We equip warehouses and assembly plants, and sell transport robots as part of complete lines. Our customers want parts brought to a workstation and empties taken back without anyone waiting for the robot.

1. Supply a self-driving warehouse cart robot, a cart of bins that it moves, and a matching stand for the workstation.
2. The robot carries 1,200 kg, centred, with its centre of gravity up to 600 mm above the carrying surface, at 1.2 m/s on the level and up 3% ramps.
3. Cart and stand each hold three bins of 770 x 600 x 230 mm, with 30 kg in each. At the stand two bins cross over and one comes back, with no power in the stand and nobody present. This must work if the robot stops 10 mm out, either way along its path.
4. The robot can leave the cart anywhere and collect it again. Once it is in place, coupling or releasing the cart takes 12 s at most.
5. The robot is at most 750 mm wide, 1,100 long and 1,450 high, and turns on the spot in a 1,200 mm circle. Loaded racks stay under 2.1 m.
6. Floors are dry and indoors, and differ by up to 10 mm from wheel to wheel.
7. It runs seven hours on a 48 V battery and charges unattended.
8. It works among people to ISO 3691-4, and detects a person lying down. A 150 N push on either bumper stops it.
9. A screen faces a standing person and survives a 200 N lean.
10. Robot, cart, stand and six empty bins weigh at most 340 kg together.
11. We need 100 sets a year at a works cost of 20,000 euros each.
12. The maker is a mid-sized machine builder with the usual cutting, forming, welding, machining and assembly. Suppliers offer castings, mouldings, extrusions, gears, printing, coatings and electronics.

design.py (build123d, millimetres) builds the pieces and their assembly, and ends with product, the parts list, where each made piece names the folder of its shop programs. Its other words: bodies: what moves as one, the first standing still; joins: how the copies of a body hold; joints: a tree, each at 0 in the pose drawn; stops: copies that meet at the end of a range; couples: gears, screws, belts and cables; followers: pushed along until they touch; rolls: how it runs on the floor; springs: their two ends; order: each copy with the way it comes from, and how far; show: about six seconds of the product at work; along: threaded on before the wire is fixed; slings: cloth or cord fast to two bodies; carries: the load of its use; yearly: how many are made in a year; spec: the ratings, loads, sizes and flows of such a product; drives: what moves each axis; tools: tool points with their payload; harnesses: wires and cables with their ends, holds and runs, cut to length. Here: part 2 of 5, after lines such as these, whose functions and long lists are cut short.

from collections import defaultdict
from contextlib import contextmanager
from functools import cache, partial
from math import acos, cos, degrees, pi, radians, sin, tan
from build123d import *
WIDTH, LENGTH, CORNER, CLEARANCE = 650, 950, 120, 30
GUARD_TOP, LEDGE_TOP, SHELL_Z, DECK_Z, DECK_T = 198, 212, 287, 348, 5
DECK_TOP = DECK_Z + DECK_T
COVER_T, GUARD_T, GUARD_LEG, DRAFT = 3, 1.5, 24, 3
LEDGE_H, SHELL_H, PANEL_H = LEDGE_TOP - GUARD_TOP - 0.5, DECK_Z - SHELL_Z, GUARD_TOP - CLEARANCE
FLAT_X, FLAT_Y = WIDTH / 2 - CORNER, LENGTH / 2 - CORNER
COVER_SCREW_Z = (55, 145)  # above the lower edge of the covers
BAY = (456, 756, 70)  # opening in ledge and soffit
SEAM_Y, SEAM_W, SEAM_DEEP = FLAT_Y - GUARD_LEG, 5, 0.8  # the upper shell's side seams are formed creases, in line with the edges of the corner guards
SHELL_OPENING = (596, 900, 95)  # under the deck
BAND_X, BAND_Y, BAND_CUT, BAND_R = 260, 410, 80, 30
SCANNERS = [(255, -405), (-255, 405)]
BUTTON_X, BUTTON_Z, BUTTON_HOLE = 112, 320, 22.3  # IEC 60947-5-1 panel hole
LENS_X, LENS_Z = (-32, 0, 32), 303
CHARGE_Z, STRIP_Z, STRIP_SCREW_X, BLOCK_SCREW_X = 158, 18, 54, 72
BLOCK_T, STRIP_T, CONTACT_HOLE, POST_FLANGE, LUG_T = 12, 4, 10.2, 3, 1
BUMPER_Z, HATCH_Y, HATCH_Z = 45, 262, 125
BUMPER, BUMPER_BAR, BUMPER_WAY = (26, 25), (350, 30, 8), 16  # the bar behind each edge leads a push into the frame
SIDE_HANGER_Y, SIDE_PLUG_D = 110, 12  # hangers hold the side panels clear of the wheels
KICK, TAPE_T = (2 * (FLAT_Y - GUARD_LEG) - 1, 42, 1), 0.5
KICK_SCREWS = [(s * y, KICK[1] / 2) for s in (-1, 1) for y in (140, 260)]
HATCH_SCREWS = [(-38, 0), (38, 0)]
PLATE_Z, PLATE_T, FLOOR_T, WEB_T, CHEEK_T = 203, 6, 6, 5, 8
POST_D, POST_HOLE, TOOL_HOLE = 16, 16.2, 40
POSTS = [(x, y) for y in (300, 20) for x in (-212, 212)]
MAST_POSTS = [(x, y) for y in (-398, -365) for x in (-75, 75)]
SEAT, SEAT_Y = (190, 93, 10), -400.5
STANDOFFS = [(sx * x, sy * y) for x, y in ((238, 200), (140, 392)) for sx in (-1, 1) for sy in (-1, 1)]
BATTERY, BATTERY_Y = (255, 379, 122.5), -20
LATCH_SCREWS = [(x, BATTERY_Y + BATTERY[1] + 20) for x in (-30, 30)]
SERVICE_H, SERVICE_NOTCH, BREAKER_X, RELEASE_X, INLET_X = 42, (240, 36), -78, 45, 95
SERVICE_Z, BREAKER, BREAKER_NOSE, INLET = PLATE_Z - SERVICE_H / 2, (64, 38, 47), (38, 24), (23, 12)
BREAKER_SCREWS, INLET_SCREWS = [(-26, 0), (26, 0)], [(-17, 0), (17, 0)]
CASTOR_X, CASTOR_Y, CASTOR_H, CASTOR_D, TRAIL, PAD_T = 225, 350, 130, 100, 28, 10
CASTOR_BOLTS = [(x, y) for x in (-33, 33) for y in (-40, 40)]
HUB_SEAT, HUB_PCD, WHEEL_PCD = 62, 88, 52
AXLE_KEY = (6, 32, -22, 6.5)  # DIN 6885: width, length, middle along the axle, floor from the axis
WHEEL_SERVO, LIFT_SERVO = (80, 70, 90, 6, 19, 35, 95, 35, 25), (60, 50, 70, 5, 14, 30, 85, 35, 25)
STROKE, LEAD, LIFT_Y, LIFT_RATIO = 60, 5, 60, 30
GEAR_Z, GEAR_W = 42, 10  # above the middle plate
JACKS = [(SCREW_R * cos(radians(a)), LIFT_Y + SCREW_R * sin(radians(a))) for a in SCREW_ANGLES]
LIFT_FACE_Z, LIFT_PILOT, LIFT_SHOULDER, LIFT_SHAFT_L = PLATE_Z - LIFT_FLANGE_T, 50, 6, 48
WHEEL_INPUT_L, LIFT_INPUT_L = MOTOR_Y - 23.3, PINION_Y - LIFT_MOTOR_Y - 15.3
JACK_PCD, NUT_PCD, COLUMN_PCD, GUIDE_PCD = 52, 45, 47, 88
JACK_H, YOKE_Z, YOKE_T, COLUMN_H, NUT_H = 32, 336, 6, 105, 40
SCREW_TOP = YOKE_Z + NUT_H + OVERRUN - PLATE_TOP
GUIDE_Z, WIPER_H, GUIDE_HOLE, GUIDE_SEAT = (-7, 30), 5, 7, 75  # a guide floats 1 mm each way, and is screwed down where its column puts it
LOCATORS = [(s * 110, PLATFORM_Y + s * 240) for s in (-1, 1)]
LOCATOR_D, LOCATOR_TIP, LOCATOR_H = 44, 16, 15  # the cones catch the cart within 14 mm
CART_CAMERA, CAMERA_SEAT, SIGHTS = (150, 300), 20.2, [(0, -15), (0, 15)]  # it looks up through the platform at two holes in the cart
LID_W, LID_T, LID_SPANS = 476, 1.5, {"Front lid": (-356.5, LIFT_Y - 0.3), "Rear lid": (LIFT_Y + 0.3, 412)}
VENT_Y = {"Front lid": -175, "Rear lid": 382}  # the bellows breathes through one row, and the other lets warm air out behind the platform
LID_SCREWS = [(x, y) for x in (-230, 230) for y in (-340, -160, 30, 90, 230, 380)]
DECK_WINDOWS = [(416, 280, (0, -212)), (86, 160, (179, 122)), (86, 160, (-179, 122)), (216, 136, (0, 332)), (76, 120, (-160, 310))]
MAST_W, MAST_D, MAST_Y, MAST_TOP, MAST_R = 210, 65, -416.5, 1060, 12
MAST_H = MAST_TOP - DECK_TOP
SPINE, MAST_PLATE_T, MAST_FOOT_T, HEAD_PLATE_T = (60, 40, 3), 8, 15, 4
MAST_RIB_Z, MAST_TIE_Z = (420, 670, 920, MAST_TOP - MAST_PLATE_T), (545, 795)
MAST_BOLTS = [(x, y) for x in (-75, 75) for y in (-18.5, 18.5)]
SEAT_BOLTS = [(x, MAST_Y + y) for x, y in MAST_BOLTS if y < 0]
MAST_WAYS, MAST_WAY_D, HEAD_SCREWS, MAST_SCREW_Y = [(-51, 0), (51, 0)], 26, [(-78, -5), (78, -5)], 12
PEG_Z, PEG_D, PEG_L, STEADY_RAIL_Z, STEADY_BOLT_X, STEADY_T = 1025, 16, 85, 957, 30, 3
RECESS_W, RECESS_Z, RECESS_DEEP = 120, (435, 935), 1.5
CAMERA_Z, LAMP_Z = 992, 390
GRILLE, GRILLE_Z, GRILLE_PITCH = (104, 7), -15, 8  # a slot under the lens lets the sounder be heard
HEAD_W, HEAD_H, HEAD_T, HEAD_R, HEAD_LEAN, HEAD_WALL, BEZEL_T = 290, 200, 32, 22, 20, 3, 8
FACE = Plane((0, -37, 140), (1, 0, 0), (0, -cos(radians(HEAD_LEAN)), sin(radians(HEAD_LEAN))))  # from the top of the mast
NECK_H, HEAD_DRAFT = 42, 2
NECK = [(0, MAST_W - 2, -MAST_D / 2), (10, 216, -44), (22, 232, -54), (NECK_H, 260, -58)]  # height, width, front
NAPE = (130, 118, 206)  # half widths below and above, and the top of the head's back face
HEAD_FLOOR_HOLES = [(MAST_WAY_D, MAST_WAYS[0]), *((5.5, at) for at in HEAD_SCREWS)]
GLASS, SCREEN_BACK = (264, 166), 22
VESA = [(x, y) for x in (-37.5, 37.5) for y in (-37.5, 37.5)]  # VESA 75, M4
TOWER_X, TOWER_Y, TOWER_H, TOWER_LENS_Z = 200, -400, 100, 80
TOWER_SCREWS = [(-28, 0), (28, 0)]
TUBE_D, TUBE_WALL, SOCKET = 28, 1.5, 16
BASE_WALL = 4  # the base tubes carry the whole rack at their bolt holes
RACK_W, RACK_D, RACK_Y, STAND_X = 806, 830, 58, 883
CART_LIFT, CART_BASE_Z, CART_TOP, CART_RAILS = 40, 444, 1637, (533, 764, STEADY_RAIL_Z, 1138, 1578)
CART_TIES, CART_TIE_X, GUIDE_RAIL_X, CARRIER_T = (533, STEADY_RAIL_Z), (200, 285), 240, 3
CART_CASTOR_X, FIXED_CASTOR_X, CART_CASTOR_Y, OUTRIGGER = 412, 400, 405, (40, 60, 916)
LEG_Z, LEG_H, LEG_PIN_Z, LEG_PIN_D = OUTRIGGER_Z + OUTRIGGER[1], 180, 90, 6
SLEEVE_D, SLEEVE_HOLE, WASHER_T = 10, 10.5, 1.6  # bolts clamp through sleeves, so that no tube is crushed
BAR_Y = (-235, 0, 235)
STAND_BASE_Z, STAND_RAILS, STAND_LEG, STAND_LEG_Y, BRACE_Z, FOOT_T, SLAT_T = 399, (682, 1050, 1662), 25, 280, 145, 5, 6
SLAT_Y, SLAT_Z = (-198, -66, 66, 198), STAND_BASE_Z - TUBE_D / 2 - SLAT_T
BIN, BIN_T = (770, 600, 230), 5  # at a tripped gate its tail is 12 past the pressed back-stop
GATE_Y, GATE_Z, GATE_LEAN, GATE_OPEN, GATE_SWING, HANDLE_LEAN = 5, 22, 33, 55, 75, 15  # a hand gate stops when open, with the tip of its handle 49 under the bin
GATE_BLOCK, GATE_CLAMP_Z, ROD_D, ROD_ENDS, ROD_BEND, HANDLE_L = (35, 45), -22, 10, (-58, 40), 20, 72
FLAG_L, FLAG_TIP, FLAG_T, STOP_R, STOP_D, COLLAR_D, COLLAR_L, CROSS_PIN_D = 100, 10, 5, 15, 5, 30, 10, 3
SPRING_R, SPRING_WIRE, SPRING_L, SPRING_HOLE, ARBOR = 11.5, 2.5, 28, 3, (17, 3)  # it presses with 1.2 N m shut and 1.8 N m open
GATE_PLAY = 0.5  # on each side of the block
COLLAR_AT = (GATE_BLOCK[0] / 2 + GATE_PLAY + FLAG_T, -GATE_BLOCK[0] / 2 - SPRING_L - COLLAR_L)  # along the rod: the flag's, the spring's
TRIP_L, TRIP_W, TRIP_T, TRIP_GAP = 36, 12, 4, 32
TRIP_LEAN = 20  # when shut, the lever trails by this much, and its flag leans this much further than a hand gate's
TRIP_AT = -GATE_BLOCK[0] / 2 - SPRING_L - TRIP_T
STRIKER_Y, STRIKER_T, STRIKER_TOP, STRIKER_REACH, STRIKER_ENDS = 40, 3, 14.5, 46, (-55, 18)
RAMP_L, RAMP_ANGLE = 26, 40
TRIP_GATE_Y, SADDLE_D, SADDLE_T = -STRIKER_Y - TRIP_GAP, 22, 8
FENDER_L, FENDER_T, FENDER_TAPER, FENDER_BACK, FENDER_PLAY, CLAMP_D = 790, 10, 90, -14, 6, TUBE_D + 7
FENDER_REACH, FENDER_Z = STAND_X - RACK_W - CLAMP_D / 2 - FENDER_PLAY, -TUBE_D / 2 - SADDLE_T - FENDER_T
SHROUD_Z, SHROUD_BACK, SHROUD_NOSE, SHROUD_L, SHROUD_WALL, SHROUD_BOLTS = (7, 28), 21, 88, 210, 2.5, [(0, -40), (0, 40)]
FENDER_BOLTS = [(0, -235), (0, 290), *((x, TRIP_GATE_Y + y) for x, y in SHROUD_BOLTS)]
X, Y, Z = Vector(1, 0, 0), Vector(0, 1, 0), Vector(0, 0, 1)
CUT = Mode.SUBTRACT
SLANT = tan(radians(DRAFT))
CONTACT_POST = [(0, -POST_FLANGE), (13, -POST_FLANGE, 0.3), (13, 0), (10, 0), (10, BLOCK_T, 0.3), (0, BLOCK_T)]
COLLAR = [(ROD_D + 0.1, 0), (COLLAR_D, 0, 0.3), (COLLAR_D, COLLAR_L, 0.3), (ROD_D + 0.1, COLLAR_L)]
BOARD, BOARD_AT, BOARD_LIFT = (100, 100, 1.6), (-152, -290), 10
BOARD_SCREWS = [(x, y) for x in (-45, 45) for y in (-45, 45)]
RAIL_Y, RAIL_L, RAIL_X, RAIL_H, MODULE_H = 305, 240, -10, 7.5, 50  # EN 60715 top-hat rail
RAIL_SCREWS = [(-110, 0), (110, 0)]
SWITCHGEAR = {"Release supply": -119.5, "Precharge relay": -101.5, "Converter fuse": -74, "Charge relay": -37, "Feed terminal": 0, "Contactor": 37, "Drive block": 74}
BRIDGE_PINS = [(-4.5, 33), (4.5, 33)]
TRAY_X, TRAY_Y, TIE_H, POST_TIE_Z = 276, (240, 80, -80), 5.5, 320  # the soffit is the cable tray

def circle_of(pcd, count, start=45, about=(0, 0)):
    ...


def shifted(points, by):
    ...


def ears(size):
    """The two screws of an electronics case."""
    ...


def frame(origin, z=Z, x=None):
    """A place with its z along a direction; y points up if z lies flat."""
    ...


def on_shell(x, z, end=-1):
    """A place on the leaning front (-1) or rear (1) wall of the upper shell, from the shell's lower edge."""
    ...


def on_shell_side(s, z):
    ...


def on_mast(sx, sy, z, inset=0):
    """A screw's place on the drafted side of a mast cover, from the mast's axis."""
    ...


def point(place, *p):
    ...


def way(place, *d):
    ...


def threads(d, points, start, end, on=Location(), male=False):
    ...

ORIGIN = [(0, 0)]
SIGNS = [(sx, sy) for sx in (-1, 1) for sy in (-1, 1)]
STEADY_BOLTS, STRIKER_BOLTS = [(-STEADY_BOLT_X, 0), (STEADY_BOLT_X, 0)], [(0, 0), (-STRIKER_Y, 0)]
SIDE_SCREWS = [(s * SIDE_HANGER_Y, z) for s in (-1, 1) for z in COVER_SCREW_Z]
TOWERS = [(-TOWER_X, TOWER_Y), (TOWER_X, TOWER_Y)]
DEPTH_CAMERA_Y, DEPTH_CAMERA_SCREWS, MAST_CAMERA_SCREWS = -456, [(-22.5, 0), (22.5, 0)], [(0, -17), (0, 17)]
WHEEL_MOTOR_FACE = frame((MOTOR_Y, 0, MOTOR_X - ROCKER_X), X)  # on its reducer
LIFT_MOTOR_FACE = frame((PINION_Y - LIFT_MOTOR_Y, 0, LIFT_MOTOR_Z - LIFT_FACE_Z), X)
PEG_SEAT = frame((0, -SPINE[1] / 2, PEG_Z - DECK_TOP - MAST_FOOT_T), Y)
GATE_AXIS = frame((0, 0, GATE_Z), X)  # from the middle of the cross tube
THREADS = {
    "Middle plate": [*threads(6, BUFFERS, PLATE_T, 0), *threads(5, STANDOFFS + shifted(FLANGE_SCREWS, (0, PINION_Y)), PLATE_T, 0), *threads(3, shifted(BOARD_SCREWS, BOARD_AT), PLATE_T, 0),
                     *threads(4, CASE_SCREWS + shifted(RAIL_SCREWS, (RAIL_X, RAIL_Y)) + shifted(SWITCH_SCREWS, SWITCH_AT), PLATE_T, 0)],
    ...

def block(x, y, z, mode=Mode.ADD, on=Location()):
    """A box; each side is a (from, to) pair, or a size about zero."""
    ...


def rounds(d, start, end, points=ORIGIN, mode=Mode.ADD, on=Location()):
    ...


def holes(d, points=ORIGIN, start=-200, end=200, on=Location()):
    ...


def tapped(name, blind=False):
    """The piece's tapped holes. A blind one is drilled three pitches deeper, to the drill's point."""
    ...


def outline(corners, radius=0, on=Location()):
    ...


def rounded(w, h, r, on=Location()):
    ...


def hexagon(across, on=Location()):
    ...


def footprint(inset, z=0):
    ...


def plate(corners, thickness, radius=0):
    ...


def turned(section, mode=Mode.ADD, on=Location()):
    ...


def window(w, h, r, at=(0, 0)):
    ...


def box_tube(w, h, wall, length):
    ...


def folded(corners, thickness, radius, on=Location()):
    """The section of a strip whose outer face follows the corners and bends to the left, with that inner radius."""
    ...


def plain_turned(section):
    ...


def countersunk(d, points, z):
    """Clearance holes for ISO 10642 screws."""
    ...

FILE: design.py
# Covers

@cache
def make_deck():
    with BuildPart() as p:
        extrude(footprint(9), DECK_T)
        holes(GUIDE_SEAT, JACKS)
        holes(CAMERA_SEAT, [CART_CAMERA])
        for w, l, at in DECK_WINDOWS:
            window(w, l, 10, at)
        holes(MAST_WAY_D, shifted(MAST_WAYS, (0, MAST_Y)) + TOWERS)
        holes(9, POSTS + MAST_POSTS[:2] + SEAT_BOLTS)
        countersunk(8, MAST_POSTS[2:], DECK_T)
        tapped("Deck")
    return p.part


def lid(name):
    block(LID_W, LID_SPANS[name], (0, LID_T))
    holes(105, JACKS)
    holes(18, POSTS)
    holes(4.5, LID_SCREWS)
    with BuildSketch(mode=Mode.PRIVATE) as vents:
        with Locations((0, VENT_Y[name])), GridLocations(8, 0, 21, 1):
            SlotOverall(34, 4, rotation=90)
    extrude(vents.sketch, LID_T, mode=CUT)


@cache
def make_front_lid():
    with BuildPart() as p:
        lid("Front lid")
        fillet(p.edges().filter_by(Axis.Z).group_by(Axis.Y)[0], 8)
    return p.part


@cache
def make_rear_lid():
    with BuildPart() as p:
        lid("Rear lid")
        fillet(p.edges().filter_by(Axis.Z).group_by(Axis.Y)[-1], 8)
        holes(28, [CART_CAMERA])
    return p.part


@cache
def make_corner_guard():
    """Its origin is the centre of the body's corner."""
    with BuildPart() as p:
        extrude(folded([(CORNER, -GUARD_LEG), (CORNER, CORNER), (-GUARD_LEG, CORNER)], GUARD_T, CORNER - GUARD_T), PANEL_H, dir=Z)
        holes(5.5, [(-GUARD_LEG / 2, z) for z in COVER_SCREW_Z], on=Plane.XZ.location)
        holes(5.5, [(-GUARD_LEG / 2, z) for z in COVER_SCREW_Z], on=Plane.YZ.location)
    return p.part


@cache
def make_corner_strip():
    """Carries the kick strip on round a guard."""
    reach = CORNER + KICK[2]
    with BuildPart() as p:
        extrude(folded([(reach, -GUARD_LEG), (reach, reach), (-GUARD_LEG, reach)], KICK[2], CORNER), KICK[1], dir=Z)
    return p.part


def panel(half):
    """A lower cover; its wide holes let it grow with heat under the guards."""
    block(2 * half, (0, PANEL_H), (0, COVER_T))
    holes(8, [(s * (half - GUARD_LEG / 2), z) for s in (-1, 1) for z in COVER_SCREW_Z])


@cache
def make_front_panel():
    with BuildPart() as p:
        panel(FLAT_X)
        window(167, 67, 3, (0, CHARGE_Z - CLEARANCE))
        holes(BUMPER_WAY, [(0, BUMPER_Z + 2 - CLEARANCE)])
    return p.part


@cache
def make_rear_panel():
    with BuildPart() as p:
        panel(FLAT_X)
        holes(BUMPER_WAY, [(0, BUMPER_Z + 2 - CLEARANCE)])
        window(SERVICE_NOTCH[0], 2 * SERVICE_NOTCH[1], 6, (0, PANEL_H))
        with BuildSketch():  # battery bay vents
            with Locations((0, 82)), GridLocations(14, 0, 13, 1):
                SlotOverall(60, 5, rotation=90)
        extrude(amount=COVER_T, mode=CUT)
    return p.part


@cache
def make_side_panel():
    with BuildPart() as p:
        panel(FLAT_Y)
        holes(6, SIDE_SCREWS)
        holes(4.5, KICK_SCREWS)
        window(60, 50, 6, (HATCH_Y, HATCH_Z - CLEARANCE))
        holes(4.5, shifted(HATCH_SCREWS, (HATCH_Y, HATCH_Z - CLEARANCE)))
    return p.part


@cache
def make_bumper_bar():
    length, width, thickness = BUMPER_BAR
    with BuildPart() as p:
        block(length, width, thickness)
        holes(BUMPER_WAY, [(0, 2)])
    return p.part


@cache
def make_service_hatch():
    with BuildPart() as p:
        extrude(rounded(92, 70, 6), GUARD_T)
        holes(4.5, HATCH_SCREWS)
    return p.part


@cache
def make_kick_strip():
    with BuildPart() as p:
        block(KICK[0], (0, KICK[1]), (0, KICK[2]))
        holes(6, KICK_SCREWS)
    return p.part


def drafted_tray(height, edge, inset=0, below=0):
    """The outside (inset 0) or inside (inset one wall) of a formed body cover."""
    with BuildPart() as p:
        loft([footprint(inset + z * SLANT, z) for z in (-below, height - inset)], ruled=True)
        fillet(p.edges().group_by(Axis.Z)[-1], edge - inset)
    return p.part


COVER_EDGE = 7


@cache
def make_ledge():
    with BuildPart() as p:
        add(drafted_tray(LEDGE_H, COVER_EDGE))
        add(drafted_tray(LEDGE_H, COVER_EDGE, COVER_T, 1), mode=CUT)
        with BuildSketch() as opening:
            RectangleRounded(*BAY)
            Rectangle(44, 2 * (BAND_Y - 5))
            fillet(opening.vertices().filter_by_position(Axis.X, -30, 30), 8)
        extrude(amount=LEDGE_H, mode=CUT)
        holes(80, SCANNERS)
        holes(25, MAST_POSTS[:2])
        holes(6, STANDOFFS)
    return p.part


@cache
def make_light_band():
    """Half of the slot's back wall; the halves meet where it is cut back behind the scanners."""
    x, y = BAND_X - BAND_CUT / 2, BAND_Y - BAND_CUT / 2
    with BuildPart() as p:
        extrude(folded([(x + 0.4, 0.4 - y), (BAND_X, BAND_CUT - BAND_Y), (BAND_X, BAND_Y), (BAND_CUT - BAND_X, BAND_Y), (0.4 - x, y + 0.4)], COVER_T, BAND_R), SHELL_Z - LEDGE_TOP, dir=Z)
        for s in (-1, 1):
            block(22, 26, 20, CUT, frame((s * x, -s * y, 0), (s, -s, 0)))  # the scanner's cable
    return p.part


def seams(inset):
    for sx, sy in SIGNS:
        place = on_shell_side(sx, SHELL_Z) * Pos(sy * SEAM_Y, 0, -inset) * Plane.XZ.location
        extrude(outline([(-SEAM_W, SEAM_DEEP), (0, -SEAM_DEEP), (SEAM_W, SEAM_DEEP)], on=place), SHELL_H + 5, both=True, mode=CUT)


def shell_form(edge=COVER_EDGE, inset=0, below=0):
    with BuildPart() as p:
        add(drafted_tray(SHELL_H, edge, inset, below))
        seams(inset)
    return p.part


@cache
def make_soffit():
    with BuildPart() as p:
        extrude(footprint(COVER_T + 0.2), COVER_T)
        seams(COVER_T + 0.5)
        window(*BAY)
        holes(POST_D + 3, MAST_POSTS[:2])
        holes(6, STANDOFFS)
        holes(3.4, shifted(DEPTH_CAMERA_SCREWS, (0, DEPTH_CAMERA_Y)))
    return p.part


SHELL_HOLES = [*((BUTTON_HOLE, on_shell(x, BUTTON_Z, end)) for x, end in ((BUTTON_X, -1), (-BUTTON_X, 1), (-BUTTON_X, -1))), *((12, on_shell(x, LENS_Z)) for x in LENS_X),
               *((SIDE_PLUG_D, on_shell_side(s, BUTTON_Z)) for s in (-1, 1))]


@cache
def make_upper_shell():
    with BuildPart() as p:
        add(shell_form())
        add(shell_form(COVER_EDGE, COVER_T, 1), mode=CUT)
        window(*SHELL_OPENING)
        for d, place in SHELL_HOLES:
            holes(d, start=-6, end=2, on=place)
    return p.part


@cache
def make_camera_window():
    with BuildPart() as p:
        extrude(rounded(110, 17, 8), 1)
    return p.part


STRIP_SCREWS = [(sx * STRIP_SCREW_X, sz * STRIP_Z) for sx, sz in SIGNS]


@cache
def make_contact_block():
    with BuildPart() as p:
        extrude(rounded(165, 65, 2), BLOCK_T)
        holes(CONTACT_HOLE, STRIP_SCREWS)
        countersunk(5, [(-BLOCK_SCREW_X, 0), (BLOCK_SCREW_X, 0)], BLOCK_T)
    return p.part


@cache
def make_charging_strip():
    with BuildPart() as p:
        extrude(rounded(160, 23, 2, Pos(0, 1.5)), STRIP_T)
        countersunk(5, [(-STRIP_SCREW_X, 0), (STRIP_SCREW_X, 0)], STRIP_T)
    return p.part


@cache
def make_contact_post():
    """Strip and cable lug are each clamped to it metal to metal, so no contact pressure passes through the block"""
    with BuildPart() as p:
        turned(CONTACT_POST)
        tapped("Contact post")
    return p.part


# Mast and head

@cache
def make_mast_seat():
    """Welded under the deck: it leads a push on the mast into four posts."""
    with BuildPart() as p:
        extrude(rounded(*SEAT[:2], 8, Pos(0, SEAT_Y)), SEAT[2])
        holes(9, MAST_POSTS)
        holes(MAST_WAY_D + 4, shifted(MAST_WAYS, (0, MAST_Y)))
        tapped("Mast seat")
    return p.part


@cache
def make_head_plate():
    """Clamps the head's floor out to its walls."""
    with BuildPart() as p:
        extrude(rounded(240, 62, 8, Pos(0, -2.5)), HEAD_PLATE_T)
        for d, at in HEAD_FLOOR_HOLES:
            holes(d, [at])
    return p.part


@cache
def make_mast_foot():
    with BuildPart() as p:
        extrude(rounded(190, 56, 8), MAST_FOOT_T)
        holes(9, MAST_BOLTS)
        holes(MAST_WAY_D, MAST_WAYS)
    return p.part


@cache
def make_mast_spine():
    with BuildPart() as p:
        box_tube(*SPINE, MAST_H - MAST_FOOT_T)
        holes(PEG_D + 0.2, on=PEG_SEAT)
        tapped("Mast spine")
    return p.part


@cache
def make_steady_peg():
    with BuildPart() as p:
        rounds(PEG_D, 0, PEG_L)
    return p.part


@cache
def make_mast_rib():
    side, deep = MAST_W / 2 - COVER_T / cos(radians(DRAFT)), 27
    half = [(side - 9, -deep), (side - 19 * SLANT, -19), (side, 0), (side - 19 * SLANT, 19), (side - 9, deep)]
    with BuildPart() as p:
        plate(half + [(-x, -y) for x, y in half], MAST_PLATE_T)
        window(SPINE[0] + 0.3, SPINE[1] + 0.3, 4)
        holes(MAST_WAY_D, MAST_WAYS)
        with BuildSketch():  # a driver reaches the foot's screws through these
            with Locations(*((x, y * deep / abs(y)) for x, y in MAST_BOLTS)):
                SlotOverall(32, 15, rotation=90)
        extrude(amount=MAST_PLATE_T, mode=CUT)
        tapped("Mast rib", blind=True)
    return p.part


def mast_half(recessed, inset=0, below=0, longer=0):
    """The outside or inside of a mast cover, lying with its face up and its length along y."""
    half, top = MAST_W / 2 - inset / cos(radians(DRAFT)), MAST_D / 2 - inset
    with BuildPart() as p:
        with BuildSketch(Plane.XZ.offset(longer)) as section:
            Polygon((-half - below * SLANT, -below), (half + below * SLANT, -below), (half - top * SLANT, top), (top * SLANT - half, top), align=None)
            fillet(section.vertices().group_by(Axis.Y)[-1], MAST_R - inset)
        extrude(amount=-MAST_H - 2 * longer)
        if recessed:
            low, high = (z - DECK_TOP for z in RECESS_Z)
            loft([rounded(RECESS_W - 2 * s, high - low - 2 * s, 24 - s, Pos(0, (low + high) / 2, top - s * RECESS_DEEP / 4)) for s in (4, -2)], ruled=True, mode=CUT)
    return p.part


MAST_SEAM = 0.25
MAST_SIDE_HOLES = [Rot(-90, 0, 0) * on_mast(sx, -1, z + MAST_PLATE_T / 2 - DECK_TOP) for sx in (-1, 1) for z in MAST_RIB_Z[:-1]]
MAST_FACE_HOLES = [(13, CAMERA_Z - DECK_TOP), (8, LAMP_Z - DECK_TOP)]
GRILLE_HOLES = [(k * GRILLE_PITCH, CAMERA_Z + GRILLE_Z - DECK_TOP) for k in range(-6, 7)]
PEG_WAY = (PEG_D + 4, PEG_Z - DECK_TOP)


def mast_cover(recessed):
    add(mast_half(recessed, below=-MAST_SEAM, longer=-2 * MAST_SEAM))
    add(mast_half(recessed, COVER_T, 1, 1), mode=CUT)
    for place in MAST_SIDE_HOLES:
        holes(5, start=-5, end=1, on=place)


@cache
def make_mast_front():
    with BuildPart() as p:
        mast_cover(True)
        for d, y in MAST_FACE_HOLES:
            holes(d, [(0, y)])
        holes(GRILLE[1] - 1, GRILLE_HOLES)
    return p.part


@cache
def make_mast_back():
    with BuildPart() as p:
        mast_cover(False)
        holes(PEG_WAY[0], [(0, PEG_WAY[1])])
        block(2 * MAST_W, (0, LID_T + 1), 2 * MAST_D, CUT)  # it comes off over the front lid
    return p.part


def head_body(inset):
    """The outside or inside of the head's back, from the screen's face: a tray with a hump that stands on the neck."""
    def rim(z):
        shrink = inset + (-BEZEL_T - z) * tan(radians(HEAD_DRAFT))
        return rounded(HEAD_W - 2 * shrink, HEAD_H - 2 * shrink, HEAD_R - shrink, Pos(0, 0, z))

    mast, (wide, narrow, top) = FACE.location.inverse(), (v - inset for v in NAPE)
    with BuildPart() as hump:
        loft([rounded(264 - 2 * inset, 204 - 2 * inset, 14 - inset, Pos(0, -14, -20)),
              outline([(-wide, 15), (wide, 15), (narrow, top), (-narrow, top)], 14 - inset, mast * frame((0, MAST_D / 2 - inset, 0), -Y))], ruled=True)
        fillet(hump.faces().sort_by(Axis(mast.position, way(mast, 0, 1, 0)))[-1].edges(), 10 - inset)
        split(bisect_by=Plane(mast * Pos(0, 0, NECK_H + inset)))
    with BuildPart() as p:
        loft([rim(-BEZEL_T), rim(inset - HEAD_T)], ruled=True)
        fillet(p.edges().group_by(Axis.Z)[0], 10 - inset)
        add(hump.part)
    return p.part


def screw_towers(d, start):
    """Cuts the four drafted wells of the screen's screws."""
    for at in VESA:
        turned([(0, start - 100), (d + 100 * tan(radians(HEAD_DRAFT)), start - 100), (d, start), (0, start)], CUT, Pos(*at))


@cache
def head_room():
    with BuildPart() as p:
        add(head_body(HEAD_WALL))
        screw_towers(15, -SCREEN_BACK)
        rounds(4.5, -SCREEN_BACK - HEAD_WALL, -SCREEN_BACK, VESA)
    return p.part


@cache
def head_outside():
    with BuildPart() as p:
        add(head_body(0))
        screw_towers(10, -SCREEN_BACK - HEAD_WALL)
    return p.part


@cache
def make_head_back():
    with BuildPart() as p:
        add(head_outside())
        add(head_room(), mode=CUT)
        for d, at in HEAD_FLOOR_HOLES:
            holes(d, [at], NECK_H - 1, NECK_H + HEAD_WALL + 1, FACE.location.inverse())
    return p.part


def neck_body(inset):
    with BuildPart() as p:
        loft([rounded(w - 2.6 * inset, MAST_D / 2 - front - 2.4 * inset, MAST_R - inset, Pos(0, (MAST_D / 2 + front + 0.4 * inset) / 2, z)) for z, w, front in NECK])
        if inset:
            split(bisect_by=Plane.XY.offset(inset))
    return p.part


@cache
def make_neck():
    with BuildPart() as p:
        add(neck_body(0))
        add(neck_body(HEAD_WALL), mode=CUT)
        rounds(14, 0, NECK_H, HEAD_SCREWS)
        extrude(rounded(HEAD_H + 0.2, HEAD_T + 10, 9, FACE.location * frame((0, 0, 4.8 - HEAD_T / 2), X)), HEAD_W / 2, both=True, mode=CUT)  # the head's lower edge lies in this
        holes(MAST_WAY_D, MAST_WAYS, -1, 5)
        holes(5.5, HEAD_SCREWS)
    return p.part


@cache
def make_bezel():
    with BuildPart() as p:
        extrude(rounded(HEAD_W, HEAD_H, HEAD_R), -BEZEL_T)
        fillet(p.edges().group_by(Axis.Z)[-1], 5)
        lip = HEAD_WALL + 0.4
        extrude(rounded(HEAD_W - 2 * lip, HEAD_H - 2 * lip, HEAD_R - lip, Pos(0, 0, -BEZEL_T)), -4)
        extrude(rounded(HEAD_W - 12, HEAD_H - 12, HEAD_R - 6, Pos(0, 0, -5)), -10, mode=CUT)
        extrude(rounded(GLASS[0] + 1, GLASS[1] + 1, 10.5), -2, mode=CUT)
        window(GLASS[0] - 18, GLASS[1] - 14, 4)
    return p.part


@cache
def make_sensor_panel():
    with BuildPart() as p:
        plate([(-68, -24), (68, -24), (82, 64), (-82, 64)], 2, 10)
        holes(13)
        window(*GRILLE, 3, (0, GRILLE_Z))
    return p.part


@cache
def make_camera_tower():
    with BuildPart() as p:
        extrude(rounded(36, 40, 6), TOWER_H)
        fillet(p.edges().group_by(Axis.Z)[-1], 4)
        extrude(rounded(70, 40, 6), 5)
        extrude(rounded(31, 35, 3.5), TOWER_H - 3, mode=CUT)
        holes(4.5, TOWER_SCREWS)
        holes(CAMERA_SEAT, [(0, TOWER_LENS_Z)], 0, 30, Plane.XZ.location)
    return p.part


@cache
def make_distribution_board():
    with BuildPart() as p:
        block(BOARD[0], BOARD[1], (0, BOARD[2]))
        holes(3.2, BOARD_SCREWS)
    return p.part


# Cart and stand

TUBES = {"Cart post": CART_TOP - LEG_Z, "Stand post": STAND_RAILS[-1] - STAND_BASE_Z + 36, "Rail tube": RACK_W - 2 * SOCKET, "Cross tube": RACK_D - 2 * SOCKET,
         "Base tube": RACK_D - 2 * SOCKET, "Striker tube": RACK_D - 2 * SOCKET, "Gate tube": RACK_D - 2 * SOCKET,
         "Steady rail": RACK_W - 2 * SOCKET, "Stub tube": RACK_W / 2 - GUIDE_RAIL_X - SOCKET + 18}
TUBE_HOLES = {"Gate tube": [(6.6, RACK_D / 2 - SOCKET + y) for _, y in FENDER_BOLTS],
              "Cart post": [(LEG_PIN_D, LEG_PIN_Z)], "Base tube": [(SLEEVE_HOLE, RACK_D / 2 - SOCKET + y) for y in BAR_Y],
              "Striker tube": [(SLEEVE_HOLE, RACK_D / 2 - SOCKET - y) for y in (STRIKER_Y, 0)], "Steady rail": [(SLEEVE_HOLE, RACK_W / 2 - SOCKET + s * STEADY_BOLT_X) for s in (-1, 1)]}
BOXES = {"Outrigger": (*OUTRIGGER[:2], 2, OUTRIGGER[2]), "Cart leg": (32, 32, 1.5, LEG_H), "Carrier bar": (30, 30, 2, RACK_W + 40),
         "Stand leg": (STAND_LEG, STAND_LEG, 2, SLAT_Z - FOOT_T), "Stand brace": (STAND_LEG, STAND_LEG, 2, 2 * STAND_LEG_Y - STAND_LEG)}
BOX_HOLES = {"Cart leg": [(LEG_PIN_D, LEG_PIN_Z, 36)], "Carrier bar": [(d, z, deep) for z in (20, RACK_W + 20) for d, deep in ((6.6, 34), (SLEEVE_HOLE, 8))]}  # diameter, place, depth from below
FLATS = {"Stand head": (30, SLAT_T, 2 * STAND_LEG_Y + 40), "Stand slat": (40, SLAT_T, RACK_W - 30)}
FLAT_HOLES = {"Stand head": [FLATS["Stand head"][2] / 2 + s * BAR_Y[-1] for s in (-1, 1)]}


def rack_tube(name, wall=TUBE_WALL):
    with BuildPart() as p:
        with BuildSketch():
            Circle(TUBE_D / 2)
            Circle(TUBE_D / 2 - wall, mode=CUT)
        extrude(amount=TUBES[name])
        for d, z in TUBE_HOLES.get(name, []):
            holes(d, [(0, z)], on=Plane.XZ.location)
    return p.part


def steel_tube(name):
    with BuildPart() as p:
        box_tube(*BOXES[name])
        for d, z, deep in BOX_HOLES.get(name, []):
            holes(d, start=-1, end=deep, on=frame((0, -BOXES[name][1] / 2, z), Y))
    return p.part


def flat_bar(name):
    w, t, length = FLATS[name]
    with BuildPart() as p:
        block(w, t, (0, length))
        for z in FLAT_HOLES.get(name, []):
            holes(6.6, [(0, z)], on=Plane.XZ.location)
    return p.part


@cache
def make_cart_post():
    return rack_tube("Cart post")


@cache
def make_stand_post():
    return rack_tube("Stand post")


@cache
def make_rail_tube():
    return rack_tube("Rail tube")


@cache
def make_cross_tube():
    return rack_tube("Cross tube")


@cache
def make_base_tube():
    return rack_tube("Base tube", BASE_WALL)


@cache
def make_striker_tube():
    return rack_tube("Striker tube")


@cache
def make_gate_tube():
    return rack_tube("Gate tube")


@cache
def make_rubbing_rail():
    half = [(FENDER_REACH, FENDER_L / 2 - FENDER_TAPER), (TUBE_D / 2, FENDER_L / 2), (FENDER_BACK, FENDER_L / 2)]
    with BuildPart() as p:
        plate(half + [(x, -y) for x, y in half[::-1]], FENDER_T, 6)
        window(GATE_BLOCK[0] + 4, GATE_BLOCK[1] + 4, 2, (0, TRIP_GATE_Y))
        holes(6.6, FENDER_BOLTS[2:])
        with BuildSketch():  # it grows with heat in these
            with Locations(*FENDER_BOLTS[:2]):
                SlotOverall(12, 7.5, rotation=90)
        extrude(amount=FENDER_T, mode=CUT)
    return p.part


@cache
def make_lever_guard():
    """From the axis of the tube, at the gate: two hollow ramps, a wall outside the lever, and two lugs that sit on the tube."""
    (low, high), face, nose = SHROUD_Z, FENDER_REACH - 0.5, SHROUD_NOSE / 2
    half = [(face, nose), (SHROUD_BACK + SHROUD_WALL, SHROUD_L / 2), (SHROUD_BACK, SHROUD_L / 2)]
    with BuildPart() as p:
        body = outline(half + [(x, -y) for x, y in half[::-1]], on=Pos(0, 0, low))
        extrude(body, high - low, dir=Z)
        extrude(offset(body, -SHROUD_WALL, kind=Kind.INTERSECTION, mode=Mode.PRIVATE), high - low - SHROUD_WALL, dir=Z, mode=CUT)
        block((0, face - SHROUD_WALL), 2 * (SPRING_R + SPRING_WIRE + 2), SHROUD_Z, CUT)
        block((-TRIP_AT - TRIP_T - 2, face - SHROUD_WALL), 2 * (TRIP_L + TRIP_W / 2 + 2), SHROUD_Z, CUT)
        for at in SHROUD_BOLTS:
            block((-SADDLE_D / 2, SHROUD_BACK), 28, (low, TUBE_D / 2 + SADDLE_T), on=Pos(*at))
        holes(TUBE_D, on=Plane.XZ.location)
        holes(6.8, SHROUD_BOLTS)
    return p.part


@cache
def make_steady_rail():
    return rack_tube("Steady rail")


@cache
def make_steady_fork():
    """Stands on the cart's front rail. Its funnel gathers the peg, and its slot has 0.5 of play a side."""
    peg, slot = PEG_Z - STEADY_RAIL_Z - TUBE_D / 2, PEG_D / 2 + 0.5
    half = [(slot, peg - PEG_D / 2 - (STROKE - CART_LIFT)), (slot, peg + 4), (slot + 16, peg + 24)]
    with BuildPart() as p:
        extrude(folded([(-TUBE_D / 2, peg + 24), (-TUBE_D / 2, 0), (TUBE_D / 2, 0)], STEADY_T, STEADY_T, Plane.YZ.location), STEADY_BOLT_X + 12, both=True)
        extrude(outline(half + [(-x, z) for x, z in half[::-1]], on=Plane.XZ.location), TUBE_D, both=True, mode=CUT)
        fillet([e for e in p.edges().filter_by(Axis.Y).group_by(Axis.Z)[-1] if abs(e.center().X) > STEADY_BOLT_X], 8)
        holes(6.6, STEADY_BOLTS)
    return p.part

@cache
def make_striker():
    """From the axis of its tube, at the first bolt: x points to the other rack, and y to the nose."""
    tail, nose = STRIKER_ENDS
    face, relief = TUBE_D / 2, nose - 9
    foot = (nose + RAMP_L * cos(radians(RAMP_ANGLE)), STRIKER_TOP - RAMP_L * sin(radians(RAMP_ANGLE)))
    with BuildPart() as p:
        extrude(folded([(STRIKER_REACH, STRIKER_TOP), (face, STRIKER_TOP), (face, -12)], STRIKER_T, STRIKER_T, Pos(0, tail) * Plane.XZ.location), relief - tail, dir=Y)
        extrude(folded([foot, (nose, STRIKER_TOP), (relief, STRIKER_TOP)], STRIKER_T, STRIKER_T, Plane.YZ.offset(face).location), STRIKER_REACH - face, dir=X)
        block((0, face + 3 * STRIKER_T), (relief, relief + STRIKER_T), 60, CUT)
        holes(6.6, STRIKER_BOLTS, on=Plane.YZ.location)
    return p.part


@cache
def make_sleeve():
    with BuildPart() as p:
        rounds(SLEEVE_D, 0, TUBE_D)
        holes(SLEEVE_D - 2 * TUBE_WALL)
    return p.part


@cache
def make_stub_tube():
    return rack_tube("Stub tube")


@cache
def make_outrigger():
    return steel_tube("Outrigger")


@cache
def make_cart_leg():
    return steel_tube("Cart leg")


@cache
def make_carrier_bar():
    return steel_tube("Carrier bar")


@cache
def make_stand_leg():
    return steel_tube("Stand leg")


@cache
def make_stand_brace():
    return steel_tube("Stand brace")


@cache
def make_stand_head():
    return flat_bar("Stand head")


@cache
def make_stand_slat():
    return flat_bar("Stand slat")


@cache
def make_carrier_plate():
    with BuildPart() as p:
        extrude(rounded(436, 720, 15), CARRIER_T)
        holes(LOCATOR_D + 0.6, shifted(LOCATORS, (0, -LIFT_Y)))
        holes(8, shifted(SIGHTS, (CART_CAMERA[0], CART_CAMERA[1] - LIFT_Y)))
    return p.part


@cache
def make_stand_foot():
    with BuildPart() as p:
        extrude(rounded(60, 95, 4, Pos(0, 20)), FOOT_T)
        holes(9, [(-17, 52), (17, 52)])  # M8 floor anchors
        holes(6)
    return p.part


@cache
def make_foot_gusset():
    with BuildPart() as p:
        plate([(0, 0), (26, 0), (26, 5), (5, 40), (0, 40)], FOOT_T)
    return p.part


GATE_BLOCK_Z, GATE_SLIT = (-30, 34), 3


@cache
def make_gate_block():
    half = GATE_BLOCK[0] / 2
    with BuildPart() as p:
        block(*GATE_BLOCK, GATE_BLOCK_Z)
        holes(TUBE_D + 0.1, on=Plane.XZ.location)
        block(GATE_SLIT, 50, (-40, 0), CUT)
        holes(ROD_D + 0.2, on=GATE_AXIS)
        holes(STOP_D - 0.03, [(STOP_R, 0)], on=GATE_AXIS)
        for s in (-1, 1):
            holes(SPRING_HOLE, [(-SPRING_R, 0)], s * (half - 6), s * half, GATE_AXIS)
        holes(5.5, [(0, GATE_CLAMP_Z - GATE_Z)], 0, half, GATE_AXIS)
        tapped("Gate block")
    return p.part


@cache
def make_gate_rod():
    with BuildPart() as p:
        with BuildLine() as path:
            FilletPolyline((0, 0, ROD_ENDS[0]), (0, 0, ROD_ENDS[1] + ROD_BEND), (0, -HANDLE_L - ROD_BEND, ROD_ENDS[1] + ROD_BEND), radius=ROD_BEND)
        with BuildSketch(Plane.XY.offset(ROD_ENDS[0])):
            Circle(ROD_D / 2)
        sweep(path=path.line)
        for place in cross_pins(-HANDLE_LEAN):
            holes(CROSS_PIN_D, start=-ROD_D, end=ROD_D, on=place)
    return p.part


def cross_pins(turn=0):
    return [Rot(0, 0, turn) * frame((0, 0, z + COLLAR_L / 2), X) for z in COLLAR_AT]


@cache
def make_gate_spindle():
    with BuildPart() as p:
        rounds(ROD_D, TRIP_AT + TRIP_T / 2, COLLAR_AT[0] + COLLAR_L)  # plug-welded in the lever, and dressed flush
        holes(CROSS_PIN_D, on=cross_pins()[0])
    return p.part


@cache
def make_spring_arbor():
    with BuildPart() as p:
        rounds(ARBOR[0], 0, SPRING_L - GATE_PLAY)
        holes(ARBOR[0] - 2 * ARBOR[1])
    return p.part


@cache
def make_trip_lever():
    with BuildPart() as p:
        with BuildSketch():
            Circle(12)
            with Locations(Rot(0, 0, TRIP_LEAN) * Pos(0, -TRIP_L / 2)):
                SlotCenterToCenter(TRIP_L, TRIP_W, rotation=90)
        extrude(amount=TRIP_T)
        holes(ROD_D + 0.2)
        holes(SPRING_HOLE, [(0, -SPRING_R)])
    return p.part


def flag_plate(lean, swing):
    shut, wide, clear = Rot(0, 0, -lean), Rot(0, 0, -lean - swing), STOP_D / 2 + 0.03
    notch = [point(shut, STOP_R - 3, clear), point(Rot(0, 0, -lean - swing / 2), STOP_R - 3, 0), point(wide, STOP_R - 3, -clear), point(wide, 30, -clear), point(shut, 30, clear)]
    with BuildPart() as p:
        with BuildSketch():
            Circle(18)
            with Locations((0, FLAG_L)):
                Circle(FLAG_TIP)
            Polygon((-18, 0), (18, 0), (FLAG_TIP, FLAG_L), (-FLAG_TIP, FLAG_L), align=None)
            Polygon(*notch, align=None, mode=CUT)  # the stop pin ends the swing both ways
        extrude(amount=FLAG_T)
        holes(ROD_D + 0.5)
    return p.part


@cache
def make_gate_flag():
    return flag_plate(GATE_LEAN + TRIP_LEAN, GATE_SWING)


@cache
def make_hand_gate_flag():
    return flag_plate(GATE_LEAN, GATE_OPEN)


@cache
def make_gate_collar():
    with BuildPart() as p:
        turned(COLLAR)
        holes(SPRING_HOLE, [(0, -SPRING_R)])
        holes(CROSS_PIN_D, on=frame((0, 0, COLLAR_L / 2), X))
    return p.part


@cache
def make_bin_body():
    l, w, h = BIN
    with BuildPart() as p:
        extrude(folded([(-w / 2, h), (-w / 2, 0), (w / 2, 0), (w / 2, h)], BIN_T, BIN_T, Plane.YZ.location), l / 2, both=True)
    return p.part


@cache
def make_bin_wall():
    with BuildPart() as p:
        block(BIN[1] - 2 * BIN_T, (BIN_T, BIN[2]), (0, BIN_T))
        fillet(p.edges().filter_by(Axis.Z).group_by(Axis.Y)[0], BIN_T)
    return p.part


# Standard parts

@cache
def cap_screw(d, length):
    head, key = {3: (5.5, 2.5), 4: (7, 3), 5: (8.5, 4), 6: (10, 5), 8: (13, 6)}[d]
    with BuildPart() as p:
        turned([(0, -length), (d, -length, 0.1 * d), (d, 0), (head, 0), (head, d, 0.1 * d), (0, d)])
        extrude(hexagon(key, Pos(0, 0, d)), -0.55 * d, mode=CUT)
    return p.part


@cache
def button_screw(d, length):
    with BuildPart() as p:
        turned([(0, -length), (d, -length, 0.12 * d), (d, 0), (1.9 * d, 0), (1.9 * d, 0.08 * d), (1.72 * d, 0.22 * d), (0.8 * d, 0.55 * d), (0, 0.55 * d)])
        extrude(hexagon(0.6 * d, Pos(0, 0, 0.55 * d)), -0.33 * d, mode=CUT)
    return p.part


@cache
def sunk_screw(d, length):
    with BuildPart() as p:
        turned([(0, -length), (d, -length, 0.1 * d), (d, -0.62 * d), (2.24 * d, 0), (0, 0)])
        extrude(hexagon(0.62 * d), -0.44 * d, mode=CUT)
    return p.part


@cache
def hex_bolt(d, length):
    with BuildPart() as p:
        turned([(0, -length), (d, -length, 0.1 * d), (d, 0), (0, 0)])
        extrude(hexagon(13), 5.3)
    return p.part


@cache
def make_grease_nipple():
    with BuildPart() as p:
        turned([(2, -5.5), (6, -5.5, 0.6), (6, 3), (4.5, 5), (6.5, 7.5), (4, 10), (2, 10)])
        extrude(hexagon(7), 3)
        holes(2)
    return p.part


@cache
def nut(d, across, high, collar=0):
    with BuildPart() as p:
        extrude(hexagon(across), high)
        if collar:
            rounds(across - 1, high, high + collar)
        holes(d)
    return p.part


@cache
def ring(bore, outside, width):
    with BuildPart() as p:
        rounds(outside, 0, width)
        holes(bore)
    return p.part


@cache
def dowel(d, length):
    return plain_turned([(0, 0), (d, 0, 0.4), (d, length, 0.4), (0, length)])


@cache
def spring_pin(d, length):
    """As it sits: it is sold 0.3 to 0.5 over its hole."""
    return plain_turned([(0.6 * d, -length / 2), (d + 0.06, -length / 2, 0.1 * d), (d + 0.06, length / 2, 0.1 * d), (0.6 * d, length / 2)])


@cache
def key(width, length):
    with BuildPart() as p:
        with BuildSketch():
            SlotOverall(length, width)
        extrude(amount=width)
    return p.part


@cache
def locknut(d, outside, width):
    with BuildPart() as p:
        turned([(d, 0), (outside, 0), (outside, width - 1.5), (0.84 * outside, width), (d, width)])
        with PolarLocations(outside / 2, 4):
            Box(4, 4, 20, mode=CUT)
    return p.part


@cache
def standoff(name, across, length):
    stud = THREADS[name][0]
    with BuildPart() as p:
        extrude(hexagon(across), length)
        rounds(stud["d"], stud["to"][2], 0)
        tapped(name)
    return p.part


@cache
def make_bonding_nut():
    return plain_turned([(4, 0), (15, 0), (15, 1.2), (8, 1.2), (8, 5.5, 0.4), (4, 5.5)])


@cache
def make_rubber_buffer():
    return plain_turned([(0, -15), (20, -15, 3), (20, 0), (6, 0), (6, PLATE_T), (0, PLATE_T)])


@cache
def grommet(d, wall):
    return plain_turned([(d - 4, -1.5, 0.8), (d + 2, -1.5), (d + 2, 0), (d, 0), (d, wall), (d + 2, wall), (d + 2, wall + 1.5), (d - 4, wall + 1.5, 0.8)])


# Bought drives. A motor's face is at z = 0, its shaft points to -z.

def keyed_shaft(d, start, end, on=Location(), mode=Mode.ADD):
    rounds(d, start, end, mode=mode, on=on)
    block((0, d / 2 + 2), 6 if d > 17 else 5, (start, end), mode, on)


@cache
def servo_stator(size):
    flange, pilot, pcd, bolt, shaft, _, length, _, _ = size
    with BuildPart() as p:
        extrude(rounded(flange, flange, 5), length)
        for x, y in circle_of(pcd + 8, 4):
            block(18, 18, (8, length), CUT, Pos(x, y))
        rounds(pilot, -3, 0)
        holes(bolt * 1.1, circle_of(pcd, 4))
        holes(shaft + 1.1)
        holes(0.58 * flange + 1, start=14, end=length - 10)
    return p.part


@cache
def servo_rotor(size):
    flange, _, _, _, shaft, reach, length, brake, _ = size
    with BuildPart() as p:
        rounds(shaft + 1, -4, length + brake + 10)
        rounds(0.58 * flange, 14.2, length - 10.2)
        rounds(0.7 * flange, length + 8, length + 13)  # brake disc
        rounds(shaft, -reach, 0)
        keyed_shaft(shaft, -reach, -8)
    return p.part


@cache
def servo_brake(size):
    flange, shaft, length = size[0], size[4], size[7]
    with BuildPart() as p:
        rounds(flange - 3, 0, length)
        holes(shaft + 2)
        holes(0.7 * flange + 2, start=0, end=13.3)
    return p.part


@cache
def servo_encoder(size):
    return plain_turned([(size[4] + 2, 0), (size[0] - 10, 0), (size[0] - 10, size[8], 3), (0, size[8]), (0, 11), (size[4] + 2, 11)])


def motor_seat(size, face, reach):
    """The pilot recess and the input shaft's room in a right-angle reducer."""
    holes(size[1], start=-3.5, end=0, on=face)
    d = size[4] + 11.1
    turned([(0, -reach - 6), (d - 12, -reach - 6), (d - 12, -reach), (d, 6 - reach), (d, -5.9), (d - 4, -5.9), (d - 4, 0), (0, 0)], CUT, face)


@cache
def reducer_input(size, reach):
    with BuildPart() as p:
        turned([(0, -reach), (size[4] + 11, -reach, 6), (size[4] + 11, -6), (0, -6)])
        keyed_shaft(size[4], -size[5] - 1, 0, mode=CUT)
    return p.part


@cache
def make_wheel_reducer():
    with BuildPart() as p:
        extrude(rounded(90, 90, 12), -96)
        rounds(106, -12, 0)
        rounds(HUB_SEAT - 0.04, 0, 7.8)
        extrude(rounded(80, 80, 6, WHEEL_MOTOR_FACE), -60)
        holes(46.1, start=-80.1, end=-1.9)
        holes(40, start=-2, end=0)
        holes(46, start=0, end=10)
        motor_seat(WHEEL_SERVO, WHEEL_MOTOR_FACE, WHEEL_INPUT_L)
        tapped("Wheel reducer")
    return p.part


@cache
def make_wheel_reducer_output():
    with BuildPart() as p:
        rounds(46, -80, -2)
        holes(20, start=-46, end=0)
        block((0, 12.8), AXLE_KEY[0], (-46, 0), CUT)
    return p.part


@cache
def make_lift_reducer():
    with BuildPart() as p:
        extrude(rounded(62, 62, 5), -110)
        rounds(LIFT_PILOT - 0.04, 0, 5)
        extrude(rounded(60, 60, 5, LIFT_MOTOR_FACE), -26)
        holes(30.1, start=-95.2, end=-5.8)
        holes(20.1, start=-6, end=6)
        motor_seat(LIFT_SERVO, LIFT_MOTOR_FACE, LIFT_INPUT_L)
        tapped("Lift reducer")
    return p.part


PINION_KEY = frame((5, 0, LIFT_SHAFT_L - 12), X, Z)


@cache
def make_lift_reducer_output():
    with BuildPart() as p:
        rounds(30, -95, -6)
        rounds(20, -6, LIFT_SHOULDER)
        rounds(16, 0, LIFT_SHAFT_L)
        add(PINION_KEY * key(5, 20), mode=CUT)
        tapped("Lift reducer output", blind=True)
    return p.part


SCREW_KEY = frame((4.5, 0, JACK_H + 10), X, Z)


@cache
def make_ball_screw():
    with BuildPart() as p:
        turned([(0, 3), (15, 3, 0.8), (15, GEAR_Z + GEAR_W), (20, GEAR_Z + GEAR_W), (20, SCREW_TOP, 1), (0, SCREW_TOP)])
        add(SCREW_KEY * key(5, 16), mode=CUT)
        tapped("Ball screw", blind=True)
    return p.part


THREADS["Ball screw"] = threads(15, ORIGIN, 3, 10, male=True) + threads(8, ORIGIN, SCREW_TOP, SCREW_TOP - 22)


@cache
def make_ball_nut():
    with BuildPart() as p:
        turned([(20.1, -11), (57, -11), (57, 0), (34, 0), (34, NUT_H, 0.5), (20.1, NUT_H)])  # SFI 2005, with only the three flange holes that are used
        holes(5.5, circle_of(NUT_PCD, 3, 90))
        holes(9.5, circle_of(NUT_PCD, 3, 90), -11, -5.5)
    return p.part


# Castors: the mounting face is at z = 0, the wheel trails toward +y.

CASTOR_AXLE, FIXED_AXLE = (frame((0, y, CASTOR_D / 2 - CASTOR_H), X) for y in (TRAIL, 0))


@cache
def make_castor_plate():
    with BuildPart() as p:
        extrude(rounded(86, 100, 8), -5)
        turned([(0, -5), (68, -5), (68, -12), (20, -12), (20, -19), (30, -19), (30, -22), (0, -22)])
        holes(9, CASTOR_BOLTS)
    return p.part


def castor_crown():
    turned([(20.1, -12.05), (72, -12.05), (72, -27, 2), (0, -27), (0, -22.5), (31, -22.5), (31, -18.95), (20.1, -18.95)])


def fork_leg(start, end):
    axle = CASTOR_D / 2 - CASTOR_H
    extrude(outline([(-26, -25), (TRAIL - 14, axle - 14), (TRAIL + 16, axle - 14), (27, -25)], on=Plane.YZ.offset(start).location), end - start, dir=X)


@cache
def make_castor_fork():
    with BuildPart() as p:
        castor_crown()
        fork_leg(-6, 6)
        holes(16.1, on=CASTOR_AXLE)
    return p.part


@cache
def make_castor_wheel():
    half = [(16, 6.2), (40, 6.2), (44, 8), (CASTOR_D, 8, 2), (CASTOR_D, 33, 2), (76, 33), (70, 28), (30, 28), (26, 33), (0, 33)]
    return plain_turned([(d, -z, *c) for d, z, *c in half[::-1]] + half)


@cache
def make_cart_castor_fork():
    with BuildPart() as p:
        castor_crown()
        fork_leg(-22, -19)
        fork_leg(19, 22)
        rounds(12, -26, 26, on=CASTOR_AXLE)
    return p.part


@cache
def make_fixed_castor_fork():
    axle = CASTOR_D / 2 - CASTOR_H
    with BuildPart() as p:
        extrude(rounded(86, 100, 8), -5)
        holes(9, CASTOR_BOLTS)
        for x in (-22, 19):
            extrude(outline([(-42, -5), (-15, axle - 14), (15, axle - 14), (42, -5)], on=Plane.YZ.offset(x).location), 3, dir=X)
        rounds(12, -26, 26, on=FIXED_AXLE)
    return p.part


@cache
def make_cart_castor_wheel():
    half = [(CASTOR_D, 16, 4), (76, 16), (70, 8), (32, 8), (26, 18.8), (12.1, 18.8)]
    return plain_turned([(d, -z, *c) for d, z, *c in half[::-1]] + half)


# Bought electrics

@cache
def make_battery():
    w, l, h = BATTERY
    with BuildPart() as p:
        block(w, (0, l), (0, h))
        fillet(p.edges().filter_by(Axis.Y), 8)
        block(100, (l, l + 32), (0, 3))
        holes(6.6, shifted(LATCH_SCREWS, (0, -BATTERY_Y)))
        extrude(folded([(65, l), (65, l + 40), (-65, l + 40), (-65, l)], 8, 10, Pos(0, 0, h - 24)), 12, dir=Z)  # the handle that draws it out
    return p.part


@cache
def make_main_breaker():
    with BuildPart() as p:
        block(*BREAKER[:2], (-BREAKER[2], 0))
        block(*BREAKER_NOSE, (0, WEB_T + 1))
        block(8, 20, (0, 15), on=Pos(4, 0) * Rot(0, 20, 0))
        tapped("Main breaker")
    return p.part


@cache
def make_charging_socket():
    with BuildPart() as p:
        extrude(rounded(42, 18, 4), 3)
        block(*INLET, (-16, 0))
        holes(4.5, [(-5.5, 0), (5.5, 0)], -6, 3)
        holes(3.4, INLET_SCREWS)
    return p.part


@cache
def case(size, name, fins=0):
    """An electronics case with two screw ears, and its sockets on top."""
    w, l, h = size
    with BuildPart() as p:
        extrude(rounded(w, l, 3), h)
        extrude(rounded(w - 10, l + 24, 3), 2)
        holes(4.5, ears(size))
        for x, y, plug in SOCKETS.get(name, {}).values():
            block(*socket_size(plug), (h, h + SOCKET_H), on=Pos(x, y))
        if fins:
            with Locations((0, 0, h / 2 + 4)), GridLocations(w, (l - 20) / (fins - 1), 2, fins):
                Box(8, 4, h, mode=CUT)
    return p.part


SOCKET_H = 2
SOCKETS = {
    "Computer": {"supply": (-66, 20, "pluggable 3.81 4"), "network": (66, 35, "RJ45"), "right camera": (-52, -20, "USB-A"), "screen": (-26, -20, "USB-C"), "depth camera": (0, -20, "USB-A"),
                 "mast camera": (26, -20, "USB-A"), "left camera": (52, -20, "USB-A"), "cart camera": (26, 35, "USB-A")},
    "Safety controller": {port: (x, 19 * (row - 3), f"pluggable 3.81 {poles}") for x, column in (
        (22, {"front scanner": 10, "rear scanner": 10, "rear stop": 4, "brake release": 2, "rear bumper": 2, "contactor": 6, "left bus": 6}),
        (-22, {"front stop": 4, "front bumper": 2, "reset": 2, "supply": 4, "right speed": 6, "bus": 6, "left speed": 6})) for row, (port, poles) in enumerate(column.items())}
    | {"load": (0, 0, "pluggable 3.81 4")},
    "Router": {"supply": (-28, 22, "Micro-Fit 2x1"), "computer": (-24, -18, "RJ45"), "front scanner": (0, 18, "RJ45"), "rear scanner": (24, -18, "RJ45")},
    "Converter": {"in": (8, 0, "pluggable 5.08 2"), "out": (-10, -26, "pluggable 5.08 2")},
    "Brake chopper": {"in": (-8, 0, "XT60")},
    "Speaker": {"in": (-8, -12, "JST XH 2")},
    "Servo drive": {"power": (-16, 25, "XT90"), "motor": (-14, 50, "MR60"), "encoder": (18, 28, "Micro-Fit 2x4"), "brake": (18, 50, "Micro-Fit 2x1"), "release": (16, 0, "JST XH 2"),
                    "bus in": (16, -25, "Micro-Fit 2x3"), "bus out": (-16, -25, "Micro-Fit 2x3"), "upper limit": (16, -50, "JST XH 3"), "lower limit": (-16, -50, "JST XH 3")},
}


def socket_size(plug):
    return {"MR60": 24, "XT90": 24, "pluggable 3.81 6": 24, "pluggable 3.81 10": 40}.get(plug, 18), 14


@cache
def tie_mount(length):
    with BuildPart() as p:
        block(length, 16, (0, 1.5))
        block(length, 5, (0, TIE_H))
        block(length - 6, 5, (1.5, TIE_H - 1.5), CUT)
    return p.part


@cache
def make_post_tie_mount():
    """A tie bridge whose clip snaps round a deck post that lies along x."""
    post = frame((0, 0, -POST_D / 2), X)
    with BuildPart() as p:
        rounds(POST_D + 3, -10, 10, on=post)
        add(tie_mount(50))
        holes(POST_D, on=post)
        block(30, POST_D - 1.5, (-2 * POST_D, -POST_D / 2), CUT)
    return p.part


@cache
def make_din_rail():
    with BuildPart() as p:
        block(RAIL_L, 27, (0, RAIL_H))
        block(RAIL_L, 35, (RAIL_H - 1, RAIL_H))
        block(RAIL_L, 25, (1, RAIL_H), CUT)
        holes(4.5, RAIL_SCREWS)
    return p.part


@cache
def rail_module(width):
    with BuildPart() as p:
        block(width, 80, (-4, MODULE_H))
        block(width, 35.1, (-1.05, 0), CUT)
        block(width, 33.6, (-4, 0), CUT)
        holes(5, BRIDGE_PINS, MODULE_H - 10, MODULE_H)
    return p.part


@cache
def make_comb_busbar():
    with BuildPart() as p:
        bridged = list(SWITCHGEAR.values())[:-1]
        block((bridged[0] - 9, bridged[-1] + 9), (28, 38), (0, 6))
        rounds(5, -9, 0, [p for x in bridged for p in shifted(BRIDGE_PINS, (x, 0))])
    return p.part


@cache
def make_safety_scanner():
    with BuildPart() as p:
        turned([(0, 0), (78, 0), (78, 16, 2), (56, 16), (48, 30), (52, 66), (52, 72, 2), (0, 72)])
        tapped("Safety scanner")
    return p.part
